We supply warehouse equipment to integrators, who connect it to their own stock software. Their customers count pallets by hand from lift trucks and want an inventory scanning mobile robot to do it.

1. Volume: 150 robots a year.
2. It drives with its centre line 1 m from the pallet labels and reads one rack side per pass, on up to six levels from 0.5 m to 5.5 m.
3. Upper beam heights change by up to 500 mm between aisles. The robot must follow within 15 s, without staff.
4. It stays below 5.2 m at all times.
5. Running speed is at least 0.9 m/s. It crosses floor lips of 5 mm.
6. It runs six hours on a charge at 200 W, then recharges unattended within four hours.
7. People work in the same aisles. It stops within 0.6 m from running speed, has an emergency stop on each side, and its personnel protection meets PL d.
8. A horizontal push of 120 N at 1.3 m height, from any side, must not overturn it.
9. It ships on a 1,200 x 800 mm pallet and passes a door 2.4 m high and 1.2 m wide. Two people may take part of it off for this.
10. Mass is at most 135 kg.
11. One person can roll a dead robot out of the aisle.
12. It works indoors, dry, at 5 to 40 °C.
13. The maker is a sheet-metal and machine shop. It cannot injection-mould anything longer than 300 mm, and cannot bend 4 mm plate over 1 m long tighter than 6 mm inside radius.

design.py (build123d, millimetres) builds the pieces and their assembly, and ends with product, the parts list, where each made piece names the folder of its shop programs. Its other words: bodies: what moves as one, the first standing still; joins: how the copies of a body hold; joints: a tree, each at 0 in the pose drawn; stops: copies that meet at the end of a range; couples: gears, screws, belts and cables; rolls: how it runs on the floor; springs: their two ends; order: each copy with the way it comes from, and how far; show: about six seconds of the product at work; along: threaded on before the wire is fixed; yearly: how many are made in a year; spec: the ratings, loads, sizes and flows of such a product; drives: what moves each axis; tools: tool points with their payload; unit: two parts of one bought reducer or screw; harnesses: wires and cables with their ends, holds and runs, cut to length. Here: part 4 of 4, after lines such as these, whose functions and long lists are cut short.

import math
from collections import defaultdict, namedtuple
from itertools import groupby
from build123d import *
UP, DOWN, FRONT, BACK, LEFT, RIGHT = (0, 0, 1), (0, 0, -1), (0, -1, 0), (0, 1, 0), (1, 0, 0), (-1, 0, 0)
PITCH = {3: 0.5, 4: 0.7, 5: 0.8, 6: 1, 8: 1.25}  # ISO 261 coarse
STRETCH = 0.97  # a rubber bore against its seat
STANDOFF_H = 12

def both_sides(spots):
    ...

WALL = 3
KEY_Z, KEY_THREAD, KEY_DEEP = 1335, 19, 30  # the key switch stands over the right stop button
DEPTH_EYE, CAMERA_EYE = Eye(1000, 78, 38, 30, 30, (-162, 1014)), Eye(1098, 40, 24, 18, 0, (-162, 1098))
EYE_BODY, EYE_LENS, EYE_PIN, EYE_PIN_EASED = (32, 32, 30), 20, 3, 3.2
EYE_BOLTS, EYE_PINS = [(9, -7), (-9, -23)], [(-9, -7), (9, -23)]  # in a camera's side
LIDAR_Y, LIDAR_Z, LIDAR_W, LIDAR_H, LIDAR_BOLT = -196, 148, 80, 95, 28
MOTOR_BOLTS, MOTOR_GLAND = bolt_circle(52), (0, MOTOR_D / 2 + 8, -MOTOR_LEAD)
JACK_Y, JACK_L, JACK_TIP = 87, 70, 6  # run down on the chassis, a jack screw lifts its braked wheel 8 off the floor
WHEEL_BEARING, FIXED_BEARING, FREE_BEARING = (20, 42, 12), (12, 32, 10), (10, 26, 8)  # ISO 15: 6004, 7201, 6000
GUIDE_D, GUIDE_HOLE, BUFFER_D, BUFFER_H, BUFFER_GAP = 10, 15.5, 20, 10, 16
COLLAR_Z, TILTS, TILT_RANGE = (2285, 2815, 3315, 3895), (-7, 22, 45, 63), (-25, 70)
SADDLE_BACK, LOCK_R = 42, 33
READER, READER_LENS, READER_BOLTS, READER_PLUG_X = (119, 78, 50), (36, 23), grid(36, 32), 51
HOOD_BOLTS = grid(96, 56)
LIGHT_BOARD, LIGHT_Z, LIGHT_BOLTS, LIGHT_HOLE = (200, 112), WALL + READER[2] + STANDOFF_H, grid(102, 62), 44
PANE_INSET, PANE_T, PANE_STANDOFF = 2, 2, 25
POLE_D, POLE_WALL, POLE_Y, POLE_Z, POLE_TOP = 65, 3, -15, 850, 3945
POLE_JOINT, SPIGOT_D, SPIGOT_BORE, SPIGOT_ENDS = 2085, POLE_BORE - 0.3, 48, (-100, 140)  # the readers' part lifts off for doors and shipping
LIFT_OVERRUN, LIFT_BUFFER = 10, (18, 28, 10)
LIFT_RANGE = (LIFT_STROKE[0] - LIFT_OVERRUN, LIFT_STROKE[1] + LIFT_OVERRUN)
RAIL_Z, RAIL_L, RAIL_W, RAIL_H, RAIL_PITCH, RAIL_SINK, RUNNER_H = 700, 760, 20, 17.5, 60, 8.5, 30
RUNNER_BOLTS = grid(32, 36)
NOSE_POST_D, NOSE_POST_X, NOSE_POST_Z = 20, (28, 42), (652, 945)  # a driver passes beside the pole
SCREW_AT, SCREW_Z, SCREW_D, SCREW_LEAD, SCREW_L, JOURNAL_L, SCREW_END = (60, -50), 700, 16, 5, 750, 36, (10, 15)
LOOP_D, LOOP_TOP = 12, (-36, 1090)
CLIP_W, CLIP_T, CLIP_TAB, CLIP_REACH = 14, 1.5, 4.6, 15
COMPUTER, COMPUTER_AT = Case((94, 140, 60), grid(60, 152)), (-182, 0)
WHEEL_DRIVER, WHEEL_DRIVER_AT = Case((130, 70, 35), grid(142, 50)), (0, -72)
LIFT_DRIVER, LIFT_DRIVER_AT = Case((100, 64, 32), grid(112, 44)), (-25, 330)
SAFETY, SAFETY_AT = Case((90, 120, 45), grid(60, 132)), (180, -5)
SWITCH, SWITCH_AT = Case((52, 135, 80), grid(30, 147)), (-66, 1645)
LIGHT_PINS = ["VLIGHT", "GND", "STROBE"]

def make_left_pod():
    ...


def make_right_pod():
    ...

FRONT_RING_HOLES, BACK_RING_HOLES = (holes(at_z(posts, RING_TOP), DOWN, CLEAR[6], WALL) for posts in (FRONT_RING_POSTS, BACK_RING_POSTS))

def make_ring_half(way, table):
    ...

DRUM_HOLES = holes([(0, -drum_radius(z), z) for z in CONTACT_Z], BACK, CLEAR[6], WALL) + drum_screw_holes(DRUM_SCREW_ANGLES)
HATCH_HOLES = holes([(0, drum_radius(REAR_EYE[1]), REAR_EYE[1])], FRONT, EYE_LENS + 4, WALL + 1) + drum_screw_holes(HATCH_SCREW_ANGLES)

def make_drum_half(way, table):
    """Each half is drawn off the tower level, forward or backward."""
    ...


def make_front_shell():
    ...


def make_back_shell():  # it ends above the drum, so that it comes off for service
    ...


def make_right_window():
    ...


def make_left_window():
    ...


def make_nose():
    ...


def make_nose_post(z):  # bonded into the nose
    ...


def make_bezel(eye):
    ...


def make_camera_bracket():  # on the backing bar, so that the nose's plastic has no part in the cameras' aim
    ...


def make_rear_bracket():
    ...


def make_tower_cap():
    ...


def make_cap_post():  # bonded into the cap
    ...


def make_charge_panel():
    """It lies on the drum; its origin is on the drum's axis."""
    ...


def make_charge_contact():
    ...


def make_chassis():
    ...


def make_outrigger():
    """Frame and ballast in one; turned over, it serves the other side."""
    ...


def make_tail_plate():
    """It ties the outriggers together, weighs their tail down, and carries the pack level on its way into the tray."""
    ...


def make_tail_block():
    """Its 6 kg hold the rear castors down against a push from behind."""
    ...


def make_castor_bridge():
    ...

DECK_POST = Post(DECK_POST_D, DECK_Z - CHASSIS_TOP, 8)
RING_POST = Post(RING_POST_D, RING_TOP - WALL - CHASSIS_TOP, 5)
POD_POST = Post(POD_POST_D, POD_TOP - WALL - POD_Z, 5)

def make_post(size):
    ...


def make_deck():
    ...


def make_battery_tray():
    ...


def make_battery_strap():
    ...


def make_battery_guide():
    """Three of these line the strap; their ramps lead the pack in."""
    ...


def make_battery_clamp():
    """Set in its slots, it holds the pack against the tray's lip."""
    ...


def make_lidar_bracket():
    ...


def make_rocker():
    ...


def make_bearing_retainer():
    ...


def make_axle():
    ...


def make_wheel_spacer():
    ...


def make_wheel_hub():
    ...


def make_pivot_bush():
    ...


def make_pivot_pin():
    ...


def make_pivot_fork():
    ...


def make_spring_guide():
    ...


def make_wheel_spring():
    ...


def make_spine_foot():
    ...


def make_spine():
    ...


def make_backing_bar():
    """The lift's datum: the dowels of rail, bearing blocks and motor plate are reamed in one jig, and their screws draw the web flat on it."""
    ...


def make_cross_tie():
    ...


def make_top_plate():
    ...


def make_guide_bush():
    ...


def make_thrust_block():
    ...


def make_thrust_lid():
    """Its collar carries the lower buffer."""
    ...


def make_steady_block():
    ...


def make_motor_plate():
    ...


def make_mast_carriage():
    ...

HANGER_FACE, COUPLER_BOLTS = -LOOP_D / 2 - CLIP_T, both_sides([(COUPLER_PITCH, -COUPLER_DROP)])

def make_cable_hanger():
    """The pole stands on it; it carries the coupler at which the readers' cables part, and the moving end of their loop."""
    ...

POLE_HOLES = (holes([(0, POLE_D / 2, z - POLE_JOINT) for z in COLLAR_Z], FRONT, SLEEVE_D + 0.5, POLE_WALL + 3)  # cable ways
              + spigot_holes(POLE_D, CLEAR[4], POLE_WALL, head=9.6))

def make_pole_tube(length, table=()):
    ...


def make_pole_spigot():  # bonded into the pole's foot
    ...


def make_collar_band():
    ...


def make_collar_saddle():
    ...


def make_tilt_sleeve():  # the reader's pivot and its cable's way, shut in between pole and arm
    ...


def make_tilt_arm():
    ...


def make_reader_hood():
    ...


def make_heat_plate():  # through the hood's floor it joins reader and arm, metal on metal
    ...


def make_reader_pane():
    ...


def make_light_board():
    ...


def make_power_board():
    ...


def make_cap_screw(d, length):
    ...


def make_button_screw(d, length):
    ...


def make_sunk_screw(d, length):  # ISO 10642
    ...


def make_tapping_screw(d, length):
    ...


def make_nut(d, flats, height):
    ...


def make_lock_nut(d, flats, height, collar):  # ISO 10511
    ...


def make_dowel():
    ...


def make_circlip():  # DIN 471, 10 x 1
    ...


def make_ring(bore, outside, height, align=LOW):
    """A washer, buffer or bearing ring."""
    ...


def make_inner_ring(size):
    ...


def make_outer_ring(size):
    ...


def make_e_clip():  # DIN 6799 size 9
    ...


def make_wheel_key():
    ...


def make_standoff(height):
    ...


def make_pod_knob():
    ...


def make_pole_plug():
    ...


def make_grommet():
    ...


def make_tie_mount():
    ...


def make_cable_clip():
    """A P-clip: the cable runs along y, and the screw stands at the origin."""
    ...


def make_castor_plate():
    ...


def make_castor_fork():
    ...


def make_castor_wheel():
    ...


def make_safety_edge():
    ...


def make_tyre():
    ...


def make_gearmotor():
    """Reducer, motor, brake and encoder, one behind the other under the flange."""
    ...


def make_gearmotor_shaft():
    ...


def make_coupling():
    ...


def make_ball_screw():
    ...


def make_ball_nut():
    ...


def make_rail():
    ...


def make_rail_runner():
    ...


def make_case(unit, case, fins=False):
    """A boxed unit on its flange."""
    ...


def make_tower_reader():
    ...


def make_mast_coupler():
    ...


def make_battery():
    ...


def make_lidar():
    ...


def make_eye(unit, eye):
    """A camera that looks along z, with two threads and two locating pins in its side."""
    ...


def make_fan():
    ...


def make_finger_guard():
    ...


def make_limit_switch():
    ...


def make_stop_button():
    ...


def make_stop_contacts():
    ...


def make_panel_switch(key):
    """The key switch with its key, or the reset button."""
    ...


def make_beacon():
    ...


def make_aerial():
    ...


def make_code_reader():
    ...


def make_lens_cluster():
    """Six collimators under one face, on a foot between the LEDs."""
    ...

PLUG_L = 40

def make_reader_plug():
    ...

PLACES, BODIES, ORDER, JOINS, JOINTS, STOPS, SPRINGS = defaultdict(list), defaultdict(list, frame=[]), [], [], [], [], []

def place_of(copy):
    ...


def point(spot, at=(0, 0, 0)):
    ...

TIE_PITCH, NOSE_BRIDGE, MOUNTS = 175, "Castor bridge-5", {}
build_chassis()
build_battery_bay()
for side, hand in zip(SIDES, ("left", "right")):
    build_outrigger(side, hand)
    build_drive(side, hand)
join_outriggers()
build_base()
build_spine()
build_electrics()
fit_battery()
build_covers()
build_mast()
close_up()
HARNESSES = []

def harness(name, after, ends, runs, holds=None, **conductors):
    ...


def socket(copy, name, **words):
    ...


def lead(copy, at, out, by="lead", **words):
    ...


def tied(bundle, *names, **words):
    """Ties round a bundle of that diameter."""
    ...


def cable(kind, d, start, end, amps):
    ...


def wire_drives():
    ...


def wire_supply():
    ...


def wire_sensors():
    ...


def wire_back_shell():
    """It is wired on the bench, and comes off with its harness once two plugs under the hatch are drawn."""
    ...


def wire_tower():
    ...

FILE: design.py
def wire_readers():
    """Four cables go in at the tilt axes and down the pole to the coupler; four more go on in a hanging loop to the switch."""
    pole, loop = ({"ends": {}, "runs": [], "cables": []} for _ in range(2))
    lanes, lengths = ((-15, 2), (-5, 8), (5, 8), (15, 2)), (1700, 2240, 2755, 3360)
    for number, (z, (dx, dy), length) in enumerate(zip(COLLAR_Z, lanes, lengths), 1):
        plug, upper, lower, port = (f"{name} {number}" for name in ("plug", "pole", "loop", "reader"))
        pole["ends"][plug] = {**lead(f"Reader plug-{number}", (0, 0, PLUG_L), UP, "M12 8"), "on": f"Code reader-{number}", "drawn": f"Reader plug-{number}"}
        pole["ends"][upper] = socket("Mast coupler-1", upper, keyed="label", after="@reader mast", fitted_in_place=True)
        inlet = [[0, POLE_Y + y, z] for y in (SADDLE_BACK + 15, POLE_D / 2 - WALL)]
        pole["runs"].append([plug, length, *inlet, [dx, POLE_Y + dy, z - 60], [dx, POLE_Y + dy, POLE_Z + 100], upper])
        pole["cables"].append(cable("Cat6 flex cable white", 4.5, plug, upper, 0.5))
        loop["ends"].update({lower: socket("Mast coupler-1", lower, keyed="label"), port: socket("Network switch-1", port, keyed="label")})
        loop["runs"] += [[lower, (80, 73, 68, 70)[number - 1], "moving clip"], ["loop", 246 if number % 2 else 267, point(Pos(*loop["ends"][port]["at"]), (0, 48, -35)), port]]
        loop["cables"].append(cable("Cat6 flex cable white", 4.5, lower, port, 0.5))
        hood = place_of(f"Reader hood-{number}")
        harness(f"Light lead {number}", f"Light board-{number}",
                {"J1": {"board": f"Light board-{number}", "ref": "J1"}, "reader": socket(f"Code reader-{number}", "light")},
                [["J1", 55, point(hood, (0, 52, 38)), point(hood, (13, 56, 32)), "reader"]],
                wires=[[net, f"reader.{pin}", f"J1.{pin}", f"AWG26 {colour}", 0.25] for pin, (net, colour) in enumerate(zip(LIGHT_PINS, ("red", "black", "white")), 1)])
    harness("Readers", "Reader plug-4", **pole)
    clips = {name: {"by": f"Cable clip-{k}", "at": point(place_of(f"Cable clip-{k}"), (-CLIP_REACH, 0, LOOP_D / 2 + CLIP_T)), "along": list(way)}
             for k, (name, way) in enumerate((("moving clip", DOWN), ("fixed clip", UP)), 1)}
    (x0, y0, _), (x1, y1, _) = (clip["at"] for clip in clips.values())
    loop["runs"] += [{"via": ["moving clip", 740, [x0, y0, 590], [(x0 + x1) / 2, (y0 + y1) / 2, 536], [x1, y1, 590], "fixed clip"], "cover": "braid"},
                     {"via": ["fixed clip", 318, [-80, -26, 1290], [-77, -6, 1345], "loop"], "cover": "braid"}]
    harness("Mast loop", "@pole foot unit", holds={**clips, **tied(11, "loop")}, **loop)


LAST_MOUNT = MOUNTS["nose foot"]
wire_drives()
wire_supply()
wire_sensors()
wire_back_shell()
wire_tower()
wire_readers()


# ================================================================ the robot
def copies(piece, shape):
    return [spot * shape for spot in PLACES[piece]]


if __name__ == "__main__":
    assembly = Compound(children=[
        *copies("Chassis", make_chassis()),  # Chassis
        *copies("Outrigger", make_outrigger()),  # Outrigger
        *copies("Tail plate", make_tail_plate()),  # Tail plate
        *copies("Tail block", make_tail_block()),  # Tail block
        *copies("Castor bridge", make_castor_bridge()),  # Castor bridge
        *copies("Deck post", make_post(DECK_POST)),  # Deck post
        *copies("Ring post", make_post(RING_POST)),  # Ring post
        *copies("Pod post", make_post(POD_POST)),  # Pod post
        *copies("Deck", make_deck()),  # Deck
        *copies("Battery tray", make_battery_tray()),  # Battery tray
        *copies("Battery strap", make_battery_strap()),  # Battery strap
        *copies("Battery guide", make_battery_guide()),  # Battery guide
        *copies("Battery clamp", make_battery_clamp()),  # Battery clamp
        *copies("Lidar bracket", make_lidar_bracket()),  # Lidar bracket
        *copies("Rocker", make_rocker()),  # Rocker
        *copies("Bearing retainer", make_bearing_retainer()),  # Bearing retainer
        *copies("Axle", make_axle()),  # Axle
        *copies("Wheel spacer", make_wheel_spacer()),  # Wheel spacer
        *copies("Wheel hub", make_wheel_hub()),  # Wheel hub
        *copies("Pivot bush", make_pivot_bush()),  # Pivot bush
        *copies("Pivot pin", make_pivot_pin()),  # Pivot pin
        *copies("Pivot fork", make_pivot_fork()),  # Pivot fork
        *copies("Spring guide", make_spring_guide()),  # Spring guide
        *copies("Wheel spring", make_wheel_spring()),  # Wheel spring
        *copies("Spine foot", make_spine_foot()),  # Spine foot
        *copies("Spine", make_spine()),  # Spine
        *copies("Backing bar", make_backing_bar()),  # Backing bar
        *copies("Cross tie", make_cross_tie()),  # Cross tie
        *copies("Top plate", make_top_plate()),  # Top plate
        *copies("Guide bush", make_guide_bush()),  # Guide bush
        *copies("Thrust block", make_thrust_block()),  # Thrust block
        *copies("Thrust lid", make_thrust_lid()),  # Thrust lid
        *copies("Steady block", make_steady_block()),  # Steady block
        *copies("Motor plate", make_motor_plate()),  # Motor plate
        *copies("Mast carriage", make_mast_carriage()),  # Mast carriage
        *copies("Cable hanger", make_cable_hanger()),  # Cable hanger
        *copies("Pole", make_pole_tube(POLE_TOP - POLE_JOINT, POLE_HOLES)),  # Pole
        *copies("Pole foot", make_pole_tube(POLE_JOINT - POLE_Z)),  # Pole foot
        *copies("Pole spigot", make_pole_spigot()),  # Pole spigot
        *copies("Collar band", make_collar_band()),  # Collar band
        *copies("Collar saddle", make_collar_saddle()),  # Collar saddle
        *copies("Tilt sleeve", make_tilt_sleeve()),  # Tilt sleeve
        *copies("Tilt arm", make_tilt_arm()),  # Tilt arm
        *copies("Reader hood", make_reader_hood()),  # Reader hood
        *copies("Heat plate", make_heat_plate()),  # Heat plate
        *copies("Reader pane", make_reader_pane()),  # Reader pane
        *copies("Light board", make_light_board()),  # Light board
        *copies("Power board", make_power_board()),  # Power board
        *copies("Left pod", make_left_pod()),  # Left pod
        *copies("Right pod", make_right_pod()),  # Right pod
        *copies("Front ring", make_ring_half(FRONT, FRONT_RING_HOLES)),  # Front ring
        *copies("Back ring", make_ring_half(BACK, BACK_RING_HOLES)),  # Back ring
        *copies("Drum", make_drum_half(FRONT, DRUM_HOLES)),  # Drum
        *copies("Drum hatch", make_drum_half(BACK, HATCH_HOLES)),  # Drum hatch
        *copies("Front shell", make_front_shell()),  # Front shell
        *copies("Back shell", make_back_shell()),  # Back shell
        *copies("Left window", make_left_window()),  # Left window
        *copies("Right window", make_right_window()),  # Right window
        *copies("Nose", make_nose()),  # Nose
        *copies("Long nose post", make_nose_post(NOSE_POST_Z[0])),  # Long nose post
        *copies("Short nose post", make_nose_post(NOSE_POST_Z[1])),  # Short nose post
        *copies("Depth bezel", make_bezel(DEPTH_EYE)),  # Depth bezel
        *copies("Camera bezel", make_bezel(CAMERA_EYE)),  # Camera bezel
        *copies("Camera bracket", make_camera_bracket()),  # Camera bracket
        *copies("Rear bracket", make_rear_bracket()),  # Rear bracket
        *copies("Tower cap", make_tower_cap()),  # Tower cap
        *copies("Cap post", make_cap_post()),  # Cap post
        *copies("Charge panel", make_charge_panel()),  # Charge panel
        *copies("Charge contact", make_charge_contact()),  # Charge contact
        *copies("Cap screw M3x8", make_cap_screw(3, 8)),  # Cap screw M3x8
        *copies("Cap screw M4x16", make_cap_screw(4, 16)),  # Cap screw M4x16
        *copies("Cap screw M4x35", make_cap_screw(4, 35)),  # Cap screw M4x35
        *copies("Cap screw M5x12", make_cap_screw(5, 12)),  # Cap screw M5x12
        *copies("Cap screw M5x20", make_cap_screw(5, 20)),  # Cap screw M5x20
        *copies("Cap screw M5x25", make_cap_screw(5, 25)),  # Cap screw M5x25
        *copies("Cap screw M5x65", make_cap_screw(5, 65)),  # Cap screw M5x65
        *copies("Cap screw M6x10", make_cap_screw(6, 10)),  # Cap screw M6x10
        *copies("Cap screw M6x14", make_cap_screw(6, 14)),  # Cap screw M6x14
        *copies("Cap screw M6x16", make_cap_screw(6, 16)),  # Cap screw M6x16
        *copies("Cap screw M8x12", make_cap_screw(8, 12)),  # Cap screw M8x12
        *copies("Cap screw M8x14", make_cap_screw(8, 14)),  # Cap screw M8x14
        *copies("Cap screw M8x25", make_cap_screw(8, 25)),  # Cap screw M8x25
        *copies("Collar screw M5x25", make_cap_screw(5, 25)),  # Collar screw M5x25
        *copies("Hood screw M4x10", make_cap_screw(4, 10)),  # Hood screw M4x10
        *copies("Jack screw", make_cap_screw(8, JACK_L)),  # Jack screw
        *copies("Button screw M3x6", make_button_screw(3, 6)),  # Button screw M3x6
        *copies("Button screw M4x8", make_button_screw(4, 8)),  # Button screw M4x8
        *copies("Button screw M4x10", make_button_screw(4, 10)),  # Button screw M4x10
        *copies("Button screw M4x12", make_button_screw(4, 12)),  # Button screw M4x12
        *copies("Button screw M5x16", make_button_screw(5, 16)),  # Button screw M5x16
        *copies("Button screw M6x10", make_button_screw(6, 10)),  # Button screw M6x10
        *copies("Button screw M6x16", make_button_screw(6, 16)),  # Button screw M6x16
        *copies("Button screw M8x16", make_button_screw(8, 16)),  # Button screw M8x16
        *copies("Button screw M8x20", make_button_screw(8, 20)),  # Button screw M8x20
        *copies("Cover screw M4x12", make_button_screw(4, 12)),  # Cover screw M4x12
        *copies("Cover screw M5x12", make_button_screw(5, 12)),  # Cover screw M5x12
        *copies("Sunk screw M4x12", make_sunk_screw(4, 12)),  # Sunk screw M4x12
        *copies("Pole screw M4x8", make_sunk_screw(4, 8)),  # Pole screw M4x8
        *copies("Dowel 4x16", make_dowel()),  # Dowel 4x16
        *copies("Tapping screw 4.2x16", make_tapping_screw(4.2, 16)),  # Tapping screw 4.2x16
        *copies("Circlip", make_circlip()),  # Circlip
        *copies("Lock nut M4", make_lock_nut(4, 7, 3.2, 5)),  # Lock nut M4
        *copies("Nut M6", make_nut(6, 10, 5.2)),  # Nut M6
        *copies("Lock nut M6", make_lock_nut(6, 10, 5.2, 7)),  # Lock nut M6
        *copies("Lock nut M8", make_lock_nut(8, 13, 6.8, 9.2)),  # Lock nut M8
        *copies("Thin nut M12x1", make_nut(12, 18, 6)),  # Thin nut M12x1
        *copies("Washer M6", make_ring(6.4, 12, 1.6)),  # Washer M6
        *copies("Wave washer M6", make_ring(6.4, 12, 0.5)),  # Wave washer M6
        *copies("Wheel washer", make_ring(8.4, 30, 2)),  # Wheel washer
        *copies("Tapping screw 4.2x25", make_tapping_screw(4.2, 25)),  # Tapping screw 4.2x25
        *copies("E-clip", make_e_clip()),  # E-clip
        *copies("Wheel key", make_wheel_key()),  # Wheel key
        *copies("Long standoff", make_standoff(PANE_STANDOFF)),  # Long standoff
        *copies("Standoff", make_standoff(STANDOFF_H)),  # Standoff
        *copies("Wheel bearing outer ring", make_outer_ring(WHEEL_BEARING)),  # Wheel bearing outer ring
        *copies("Wheel bearing inner ring", make_inner_ring(WHEEL_BEARING)),  # Wheel bearing inner ring
        *copies("Thrust bearing outer ring", make_outer_ring(FIXED_BEARING)),  # Thrust bearing outer ring
        *copies("Thrust bearing inner ring", make_inner_ring(FIXED_BEARING)),  # Thrust bearing inner ring
        *copies("Steady bearing outer ring", make_outer_ring(FREE_BEARING)),  # Steady bearing outer ring
        *copies("Steady bearing inner ring", make_inner_ring(FREE_BEARING)),  # Steady bearing inner ring
        *copies("Buffer", make_ring(STRETCH * GUIDE_D, BUFFER_D, BUFFER_H)),  # Buffer
        *copies("Lift buffer", make_ring(*LIFT_BUFFER)),  # Lift buffer
        *copies("Grommet", make_grommet()),  # Grommet
        *copies("Tie mount", make_tie_mount()),  # Tie mount
        *copies("Cable clip", make_cable_clip()),  # Cable clip
        *copies("Pod knob", make_pod_knob()),  # Pod knob
        *copies("Pole plug", make_pole_plug()),  # Pole plug
        *copies("Castor plate", make_castor_plate()),  # Castor plate
        *copies("Castor fork", make_castor_fork()),  # Castor fork
        *copies("Castor wheel", make_castor_wheel()),  # Castor wheel
        *copies("Safety edge", make_safety_edge()),  # Safety edge
        *copies("Tyre", make_tyre()),  # Tyre
        *copies("Wheel motor", make_gearmotor()),  # Wheel motor
        *copies("Wheel motor shaft", make_gearmotor_shaft()),  # Wheel motor shaft
        *copies("Lift motor", make_gearmotor()),  # Lift motor
        *copies("Lift motor shaft", make_gearmotor_shaft()),  # Lift motor shaft
        *copies("Coupling", make_coupling()),  # Coupling
        *copies("Ball screw", make_ball_screw()),  # Ball screw
        *copies("Ball nut", make_ball_nut()),  # Ball nut
        *copies("Rail", make_rail()),  # Rail
        *copies("Rail runner", make_rail_runner()),  # Rail runner
        *copies("Limit switch", make_limit_switch()),  # Limit switch
        *copies("Battery", make_battery()),  # Battery
        *copies("Wheel driver", make_case("Wheel driver", WHEEL_DRIVER, fins=True)),  # Wheel driver
        *copies("Lift driver", make_case("Lift driver", LIFT_DRIVER, fins=True)),  # Lift driver
        *copies("Computer", make_case("Computer", COMPUTER, fins=True)),  # Computer
        *copies("Network switch", make_case("Network switch", SWITCH)),  # Network switch
        *copies("Safety controller", make_case("Safety controller", SAFETY)),  # Safety controller
        *copies("Mast coupler", make_mast_coupler()),  # Mast coupler
        *copies("Lidar", make_lidar()),  # Lidar
        *copies("Depth sensor", make_eye("Depth sensor", DEPTH_EYE)),  # Depth sensor
        *copies("Front camera", make_eye("Front camera", CAMERA_EYE)),  # Front camera
        *copies("Fan", make_fan()),  # Fan
        *copies("Finger guard", make_finger_guard()),  # Finger guard
        *copies("Stop button", make_stop_button()),  # Stop button
        *copies("Stop ring nut", make_ring(22, 29, 6)),  # Stop ring nut
        *copies("Stop contacts", make_stop_contacts()),  # Stop contacts
        *copies("Key switch", make_panel_switch(key=True)),  # Key switch
        *copies("Key switch nut", make_nut(KEY_THREAD, 22, 3)),  # Key switch nut
        *copies("Reset button", make_panel_switch(key=False)),  # Reset button
        *copies("Reset button nut", make_nut(KEY_THREAD, 22, 3)),  # Reset button nut
        *copies("Beacon", make_beacon()),  # Beacon
        *copies("Beacon nut", make_nut(22, 27, 5)),  # Beacon nut
        *copies("Aerial", make_aerial()),  # Aerial
        *copies("Code reader", make_code_reader()),  # Code reader
        *copies("Tower reader", make_tower_reader()),  # Tower reader
        *copies("Lens cluster", make_lens_cluster()),  # Lens cluster
        *copies("Reader plug", make_reader_plug()),  # Reader plug
    ])


def made(folder, material, finish):
    return {"folder": folder, "material": material, "finish": finish}


def unit(name, material, finish, grams, *threads):
    return {"bought": name, "material": material, "finish": finish, "grams": grams, **({"threads": list(threads)} if threads else {})}


def stud(d, z0, z1, pitch=None):
    return {"male": True, "d": d, "pitch": pitch or PITCH[d], "from": [0, 0, z0], "to": [0, 0, z1]}


def tapped(d, spots, z0, z1, pitch=None):
    return [{"male": False, "d": d, "pitch": pitch or PITCH[d], "from": [x, y, z0], "to": [x, y, z1]} for x, y in spots]


WHITE, WHITE_PAINT = "#ecebe4 plastic", "#ecebe4 paint"
CASTOR_UNIT = "ball-raced plate castor with 75 mm non-marking polyurethane wheel, 75 kg"
WHEEL_MOTOR_UNIT = "brushless planetary gear motor 60 mm, 24 V 150 W, 20:1, 150 rpm, 8.5 N m, Hall sensors, encoder, 0.4 N m spring brake"
LIFT_MOTOR_UNIT = "brushless planetary gear motor 60 mm, 24 V 30 W, 5:1, 600 rpm, 0.45 N m, Hall sensors, encoder, 0.1 N m spring brake"
BALL_SCREW_UNIT = "ball screw and nut 16 x 5, thread 750 long, 13.5 kN"
RAIL_UNIT = "profile rail and carriage 20, standard, 760 long, 17.8 kN"
THRUST_BEARING_UNIT = "angular contact ball bearing 7201, 12 x 32 x 10, sealed"
STOP_UNIT = "emergency stop button 22 mm, 40 mm head, twist release, 2 NC, spring terminals"
KEY_UNIT = "key switch 19 mm with key, on-off, 30 V 1 A, spring terminals"
RESET_UNIT = "push button 19 mm, 1 NO, 30 V 1 A, spring terminals"
BEACON_UNIT = "panel beacon 50 mm, amber and green LEDs, 85 dB sounder, 24 V 2 W, M22, with leads"
BATTERY_UNIT = ("LiFePO4 battery pack 25.6 V 60 Ah with BMS protection and charge gauge on CAN, 35 A time-lag fuse, precharge, enable input, "
                "and a charge port with a 20 A fuse that is dead off the dock")
DRIVER_SAFETY = "two-channel safe torque off, quick-stop input, safe brake outputs, CAN"
SAFETY_UNIT = "safety controller 24 V, PL d, two-channel stop, scanner and safety edge inputs, monitored reset, delayed safe outputs, CAN"
LIDAR_UNIT = "safety laser scanner 270 degrees, PL d, 5 m protective field, two OSSD outputs, Ethernet scan data, 24 V 6 W, with leads"
EYE_THREADS = [{"male": False, "d": 3, "pitch": PITCH[3], "from": [EYE_BODY[0] / 2, *at], "to": [EYE_BODY[0] / 2 - 6, *at]} for at in EYE_BOLTS]
CASTOR_JOINTS = [joint["name"] for joint in JOINTS if joint["name"].endswith("castor")]

product = {
    "name": "Warehouse inventory scanning robot",
    "yearly": 150,
    "pieces": {
        "Chassis": made("chassis", "structural steel S355", "black paint"),
        "Outrigger": made("outrigger", "structural steel S355", "black paint"),
        "Tail plate": made("tail_plate", "structural steel S355", "zinc steel"),
        "Tail block": made("tail_block", "mild steel S235", "zinc steel"),
        "Castor bridge": made("castor_bridge", "mild steel S235", "zinc steel"),
        "Deck post": made("deck_post", "aluminium 6061-T6", "aluminium"),
        "Ring post": made("ring_post", "aluminium 6061-T6", "aluminium"),
        "Pod post": made("pod_post", "aluminium 6061-T6", "aluminium"),
        "Deck": made("deck", "aluminium 6061-T6", "aluminium"),
        "Battery tray": made("battery_tray", "mild steel S235", "zinc steel"),
        "Battery strap": made("battery_strap", "mild steel S235", "zinc steel"),
        "Battery guide": made("battery_guide", "ABS", "black plastic"),
        "Battery clamp": made("battery_clamp", "mild steel S235", "zinc steel"),
        "Lidar bracket": made("lidar_bracket", "mild steel S235", "black paint"),
        "Rocker": made("rocker", "aluminium 6061-T6", "aluminium"),
        "Bearing retainer": made("bearing_retainer", "mild steel S235", "zinc steel"),
        "Axle": made("axle", "steel C45", "blackened steel"),
        "Wheel spacer": made("wheel_spacer", "free-cutting steel 11SMnPb30", "blackened steel"),
        "Wheel hub": made("wheel_hub", "aluminium 6061-T6", "aluminium"),
        "Pivot bush": made("pivot_bush", "acetal (POM)", "white plastic"),
        "Pivot pin": made("pivot_pin", "stainless steel 303", "stainless steel"),
        "Pivot fork": made("pivot_fork", "structural steel S355", "zinc steel"),
        "Spring guide": made("spring_guide", "free-cutting steel 11SMnPb30", "zinc steel"),
        "Wheel spring": made("wheel_spring", "spring steel", "blackened steel"),
        "Spine foot": made("spine_foot", "mild steel S235", "zinc steel"),
        "Spine": made("spine", "aluminium 5052-H32", "aluminium"),
        "Backing bar": made("backing_bar", "aluminium 6061-T6", "aluminium"),
        "Cross tie": made("cross_tie", "aluminium 6061-T6", "aluminium"),
        "Top plate": made("top_plate", "aluminium 6061-T6", "aluminium"),
        "Guide bush": made("guide_bush", "acetal (POM)", "white plastic"),
        "Thrust block": made("thrust_block", "aluminium 6061-T6", "aluminium"),
        "Thrust lid": made("thrust_lid", "free-cutting steel 11SMnPb30", "zinc steel"),
        "Steady block": made("steady_block", "aluminium 6061-T6", "aluminium"),
        "Motor plate": made("motor_plate", "aluminium 6061-T6", "aluminium"),
        "Mast carriage": made("mast_carriage", "aluminium 6061-T6", "aluminium"),
        "Cable hanger": made("cable_hanger", "mild steel S235", "zinc steel"),
        "Pole": made("pole", "aluminium 6061-T6", WHITE_PAINT),
        "Pole foot": made("pole_foot", "aluminium 6061-T6", WHITE_PAINT),
        "Pole spigot": made("pole_spigot", "aluminium 6061-T6", "aluminium"),
        "Collar band": made("collar_band", "aluminium 6061-T6", WHITE_PAINT),
        "Collar saddle": made("collar_saddle", "aluminium 6061-T6", WHITE_PAINT),
        "Tilt sleeve": made("tilt_sleeve", "acetal (POM)", "white plastic"),
        "Tilt arm": made("tilt_arm", "aluminium 5052-H32", WHITE_PAINT),
        "Reader hood": made("reader_hood", "ABS", "#d9d236 plastic"),
        "Heat plate": made("heat_plate", "aluminium 5052-H32", "aluminium"),
        "Reader pane": made("reader_pane", "acrylic", "clear"),
        "Light board": made("light_board", "FR4", "white"),
        "Power board": made("power_board", "FR4", "green"),
        "Left pod": made("left_pod", "ABS", WHITE),
        "Right pod": made("right_pod", "ABS", WHITE),
        "Front ring": made("front_ring", "ABS", WHITE),
        "Back ring": made("back_ring", "ABS", WHITE),
        "Drum": made("drum", "ABS", WHITE),
        "Drum hatch": made("drum_hatch", "ABS", WHITE),
        "Front shell": made("front_shell", "ABS", WHITE),
        "Back shell": made("back_shell", "ABS", WHITE),
        "Left window": made("left_window", "acrylic", "#15120f plastic"),
        "Right window": made("right_window", "acrylic", "#15120f plastic"),
        "Nose": made("nose", "ABS", WHITE),
        "Long nose post": made("long_nose_post", "ABS", WHITE),
        "Short nose post": made("short_nose_post", "ABS", WHITE),
        "Depth bezel": made("depth_bezel", "ABS", "black plastic"),
        "Camera bezel": made("camera_bezel", "ABS", "black plastic"),
        "Camera bracket": made("camera_bracket", "aluminium 5052-H32", "aluminium"),
        "Rear bracket": made("rear_bracket", "aluminium 5052-H32", "aluminium"),
        "Tower cap": made("tower_cap", "ABS", WHITE),
        "Cap post": made("cap_post", "ABS", WHITE),
        "Charge panel": made("charge_panel", "ABS", "black plastic"),
        "Charge contact": made("charge_contact", "brass C360", "nickel"),
        "Cap screw M3x8": {"bought": "ISO4762 M3x8"},
        "Cap screw M4x16": {"bought": "ISO4762 M4x16", "finish": "blackened steel"},
        "Cap screw M4x35": {"bought": "ISO4762 M4x35"},
        "Cap screw M5x12": {"bought": "ISO4762 M5x12"},
        "Cap screw M5x20": {"bought": "ISO4762 M5x20"},
        "Cap screw M5x25": {"bought": "ISO4762 M5x25"},
        "Cap screw M5x65": {"bought": "ISO4762 M5x65"},
        "Cap screw M6x10": {"bought": "ISO4762 M6x10"},
        "Cap screw M6x14": {"bought": "ISO4762 M6x14"},
        "Cap screw M6x16": {"bought": "ISO4762 M6x16"},
        "Cap screw M8x12": {"bought": "ISO4762 M8x12"},
        "Cap screw M8x14": {"bought": "ISO4762 M8x14"},
        "Cap screw M8x25": {"bought": "ISO4762 M8x25"},
        "Collar screw M5x25": {"bought": "ISO4762 M5x25", "finish": "stainless steel"},
        "Hood screw M4x10": {"bought": "ISO4762 M4x10", "finish": "blackened steel"},
        "Jack screw": unit("socket cap screw M8 x 70, threaded to the head, with nylon locking patch", "steel", "zinc steel", 29, stud(8, 0, -JACK_L)),
        "Button screw M3x6": {"bought": "ISO7380 M3x6"},
        "Button screw M4x8": {"bought": "ISO7380 M4x8"},
        "Button screw M4x10": {"bought": "ISO7380 M4x10"},
        "Button screw M4x12": {"bought": "ISO7380 M4x12"},
        "Button screw M5x16": {"bought": "ISO7380 M5x16"},
        "Button screw M6x10": {"bought": "ISO7380 M6x10"},
        "Button screw M6x16": {"bought": "ISO7380 M6x16"},
        "Button screw M8x16": {"bought": "ISO7380 M8x16"},
        "Button screw M8x20": {"bought": "ISO7380 M8x20"},
        "Cover screw M4x12": {"bought": "ISO7380 M4x12", "finish": WHITE_PAINT},
        "Cover screw M5x12": {"bought": "ISO7380 M5x12", "finish": WHITE_PAINT},
        "Sunk screw M4x12": {"bought": "ISO10642 M4x12"},
        "Pole screw M4x8": {"bought": "ISO10642 M4x8", "finish": WHITE_PAINT},
        "Dowel 4x16": {"bought": "ISO2338 4x16"},
        "Tapping screw 4.2x16": {"bought": "TAPPING 4.2x16"},
        "Circlip": unit("circlip DIN 471, 10 x 1", "spring steel", "blackened steel", 0.4),
        "Lock nut M4": {"bought": "ISO10511 M4"},
        "Nut M6": {"bought": "ISO4032 M6"},
        "Lock nut M6": {"bought": "ISO7040 M6"},
        "Lock nut M8": {"bought": "ISO7040 M8"},
        "Thin nut M12x1": {"bought": "ISO4035 M12x1"},
        "Washer M6": {"bought": "ISO7089 M6"},
        "Wave washer M6": {"bought": "DIN137 M6"},
        "Wheel washer": unit("large washer M8 x 30 x 2", "steel", "zinc steel", 10),
        "Tapping screw 4.2x25": {"bought": "TAPPING 4.2x25"},
        "E-clip": {"bought": "DIN6799 9"},
        "Wheel key": unit("parallel key DIN 6885 A 6 x 6 x 14", "steel", "bright steel", 4),
        "Long standoff": unit("hexagon standoff M3 x 25, male-female", "brass", "nickel", 5, stud(3, 0, -6), *tapped(3, [(0, 0)], PANE_STANDOFF, PANE_STANDOFF - 8)),
        "Standoff": unit("hexagon standoff M3 x 12, male-female", "brass", "nickel", 2, stud(3, 0, -6), *tapped(3, [(0, 0)], STANDOFF_H, STANDOFF_H - 8)),
        "Wheel bearing outer ring": {"bought": "BEARING 6004"},
        "Wheel bearing inner ring": {"bought": "BEARING 6004"},
        "Thrust bearing outer ring": unit(THRUST_BEARING_UNIT, "bearing steel", "ground steel", 26),
        "Thrust bearing inner ring": unit(THRUST_BEARING_UNIT, "bearing steel", "ground steel", 11),
        "Steady bearing outer ring": {"bought": "BEARING 6000"},
        "Steady bearing inner ring": {"bought": "BEARING 6000"},
        "Buffer": unit("rubber buffer ring 20 x 10 x 10", "rubber", "black rubber", 3),
        "Lift buffer": unit("polyurethane buffer ring 28 x 18 x 10, 90 Shore A", "rubber", "black rubber", 4),
        "Grommet": unit("rubber cable bushing for a 40 mm hole", "rubber", "black rubber", 6),
        "Tie mount": unit("self-adhesive cable tie mount 20 x 20", "PA6", "white plastic", 1),
        "Cable clip": unit("nylon P-clip 12 mm", "PA6", "black plastic", 2),
        "Pod knob": unit("tapered knob 28 x 38 with M5 stud", "bakelite", "black plastic", 25, stud(5, 0, -12)),
        "Pole plug": unit("round tube plug for 65 x 3", "LDPE", WHITE, 20),
        "Castor plate": unit(CASTOR_UNIT, "zinc steel", "zinc steel", 153),
        "Castor fork": unit(CASTOR_UNIT, "zinc steel", "zinc steel", 194),
        "Castor wheel": unit(CASTOR_UNIT, "rubber", "dark grey rubber", 87),
        "Safety edge": unit("miniature safety edge 8 x 6, self-adhesive, 1.4 m, 8k2 end resistor, with lead", "rubber", "black rubber", 75),
        "Tyre": unit("bond-on polyurethane tyre 150 x 40, for a 126 rim", "rubber", "dark grey rubber", 260),
        "Wheel motor": unit(WHEEL_MOTOR_UNIT, "steel", "black paint", 2150, *tapped(5, MOTOR_BOLTS, 0, -11)),
        "Wheel motor shaft": unit(WHEEL_MOTOR_UNIT, "steel", "bright steel", 60),
        "Lift motor": unit(LIFT_MOTOR_UNIT, "steel", "black paint", 1800, *tapped(5, MOTOR_BOLTS, 0, -11)),
        "Lift motor shaft": unit(LIFT_MOTOR_UNIT, "steel", "bright steel", 60),
        "Coupling": unit("jaw coupling 32 x 40 with clamp hubs, bores 14 keyed and 10, 7 N m", "aluminium", "aluminium", 70),
        "Ball screw": unit(BALL_SCREW_UNIT, "bearing steel", "bright steel", 1150, stud(SCREW_D, 0, SCREW_L, SCREW_LEAD), stud(12, -JOURNAL_L, -19, 1)),
        "Ball nut": unit(BALL_SCREW_UNIT, "bearing steel", "grey steel", 190, *tapped(SCREW_D, [(0, 0)], -7, 27, SCREW_LEAD)),
        "Rail": unit(RAIL_UNIT, "bearing steel", "ground steel", 1680),
        "Rail runner": unit(RAIL_UNIT, "bearing steel", "ground steel", 300, *tapped(5, [(z, x) for x, z in RUNNER_BOLTS], RUNNER_H, RUNNER_H - 6)),
        "Limit switch": unit("inductive limit switch, block, 24 V PNP, 4 mm on all metals, with lead", "PBT-GF30", "orange plastic", 20),
        "Battery": unit(BATTERY_UNIT, "ABS", "#22303c plastic", 12500),
        "Wheel driver": unit("dual brushless motor driver 24 V, 2 x 10 A, 2 x 17 A peak, " + DRIVER_SAFETY, "aluminium", "blue paint", 450),
        "Lift driver": unit("brushless motor driver 24 V, 3 A, 6 A peak, limit inputs, " + DRIVER_SAFETY, "aluminium", "blue paint", 250),
        "Computer": unit("fanless navigation computer 24 V 50 W with inertial sensor, Wi-Fi and CAN", "aluminium", "dark grey paint", 1100),
        "Network switch": unit("8-port gigabit PoE+ switch, 24 V input, 100 W", "aluminium", "dark grey paint", 600),
        "Safety controller": unit(SAFETY_UNIT, "PC", "yellow plastic", 350),
        "Mast coupler": unit("four-way RJ45 coupler, Cat6, screened", "ABS", "black plastic", 50, *tapped(4, [(x, 0) for x, _ in COUPLER_BOLTS], 0, 8)),
        "Lidar": unit(LIDAR_UNIT, "PC", "black plastic", 800, *tapped(4, both_sides([(LIDAR_BOLT, 0)]), 0, 8)),
        "Depth sensor": unit("time-of-flight depth camera, 90 x 60 degrees, USB 5 V 3.5 W", "aluminium", "black paint", 60, *EYE_THREADS),
        "Front camera": unit("colour camera, USB 5 V 1.5 W", "aluminium", "black paint", 45, *EYE_THREADS),
        "Fan": unit("fan 60 x 25, 24 V 2 W", "PBT-GF30", "black plastic", 60),
        "Finger guard": unit("finger guard 60 x 60", "PA6", "black plastic", 5),
        "Stop button": unit(STOP_UNIT, "PA6", "#7d1410 plastic", 28, stud(22, -13, -0.5, 1.5)),
        "Stop ring nut": unit(STOP_UNIT, "PA6", "grey plastic", 4, *tapped(22, [(0, 0)], 0, 6, 1.5)),
        "Stop contacts": unit(STOP_UNIT, "PA6", "grey plastic", 28),
        "Key switch": unit(KEY_UNIT, "zinc", "black paint", 32, stud(KEY_THREAD, -16, -0.5, 1)),
        "Key switch nut": unit(KEY_UNIT, "brass", "nickel", 3, *tapped(KEY_THREAD, [(0, 0)], 0, 3, 1)),
        "Reset button": unit(RESET_UNIT, "PA6", "blue plastic", 15, stud(KEY_THREAD, -16, -0.5, 1)),
        "Reset button nut": unit(RESET_UNIT, "brass", "nickel", 3, *tapped(KEY_THREAD, [(0, 0)], 0, 3, 1)),
        "Beacon": unit(BEACON_UNIT, "PC", "orange plastic", 55, stud(22, -13, -0.5, 1.5)),
        "Beacon nut": unit(BEACON_UNIT, "PA6", "black plastic", 2, *tapped(22, [(0, 0)], 0, 5, 1.5)),
        "Aerial": unit("dual-band Wi-Fi puck aerial, M12 stud with SMA socket", "ABS", "black plastic", 45, stud(12, 0, -16, 1)),
        "Code reader": unit("code reader camera 6 MP, autofocus, PoE+ 20 W, 24 V light supply and strobe output", "aluminium", "dark grey paint", 520,
                            *tapped(4, READER_BOLTS + HOOD_BOLTS, 0, 10), *tapped(3, LIGHT_BOLTS, READER[2], READER[2] - 8), *tapped(12, [(READER_PLUG_X, 0)], 0, 10, 1)),
        "Tower reader": unit("compact code reader 5 MP with ring light, 60 degrees, PoE 8 W", "aluminium", "black paint", 130),
        "Lens cluster": unit("six-fold LED collimator 50 mm, 30 degrees", "acrylic", "clear", 12),
        "Reader plug": unit("M12 X-coded cable plug, 8 pins", "PA6", "black plastic", 20, stud(12, 0, -9, 1)),
    },
    "bodies": dict(BODIES),
    "joins": JOINS,  # every frame screw has thread locker; only those on turning shafts are listed
    "joints": JOINTS,
    "stops": STOPS,
    "springs": SPRINGS,
    "couples": [{"follows": "lift screw", "drive": "lift", "ratio": -360 / SCREW_LEAD, "between": ["Ball screw-1", "Ball nut-1"], "unit": True}],
    "drives": [
        {"joint": "left wheel", "by": ["Wheel motor-1", "Wheel motor shaft-1"], "rated": 8.5, "peak": 20, "speed": 760, "brake": True},
        {"joint": "right wheel", "by": ["Wheel motor-2", "Wheel motor shaft-2"], "rated": 8.5, "peak": 20, "speed": 760, "brake": True},
        {"joint": "lift", "by": ["Lift motor-1", "Lift motor shaft-1"], "rated": 500, "peak": 1500, "speed": 50, "brake": True},
    ],
    "tools": [{"on": "Code reader-4", "at": point(place_of("Code reader-4"), (0, 0, READER[2] + READER_LENS[1])), "payload_kg": 0}],  # it carries no goods
    "rolls": {"along": list(FRONT),
              "wheels": [["left wheel", "Tyre-1"], ["right wheel", "Tyre-2"], *[[name, f"Castor wheel-{k}"] for k, name in enumerate(CASTOR_JOINTS, 1)]]},
    "harnesses": HARNESSES,
    "order": ORDER,
    "show": [
        {"light": True, "seconds": 0.3},
        {"move": {"roll": 700}, "seconds": 2},
        {"move": {"lift": LIFT_RANGE[1]}, "seconds": 1.5},
        {"move": {"tilt 1": 20, "tilt 2": -15, "tilt 3": -30, "tilt 4": -45}, "seconds": 0.8},  # aimed by hand, with the lock screws eased
        {"move": {"roll": 1100}, "seconds": 1.2},
        {"move": {"lift": 0, "tilt 1": 0, "tilt 2": 0, "tilt 3": 0, "tilt 4": 0}, "seconds": 1.2},
    ],
    "spec": {"grams": 113000, "volts": 25.6, "watts": 200, "run_hours": 6},
}
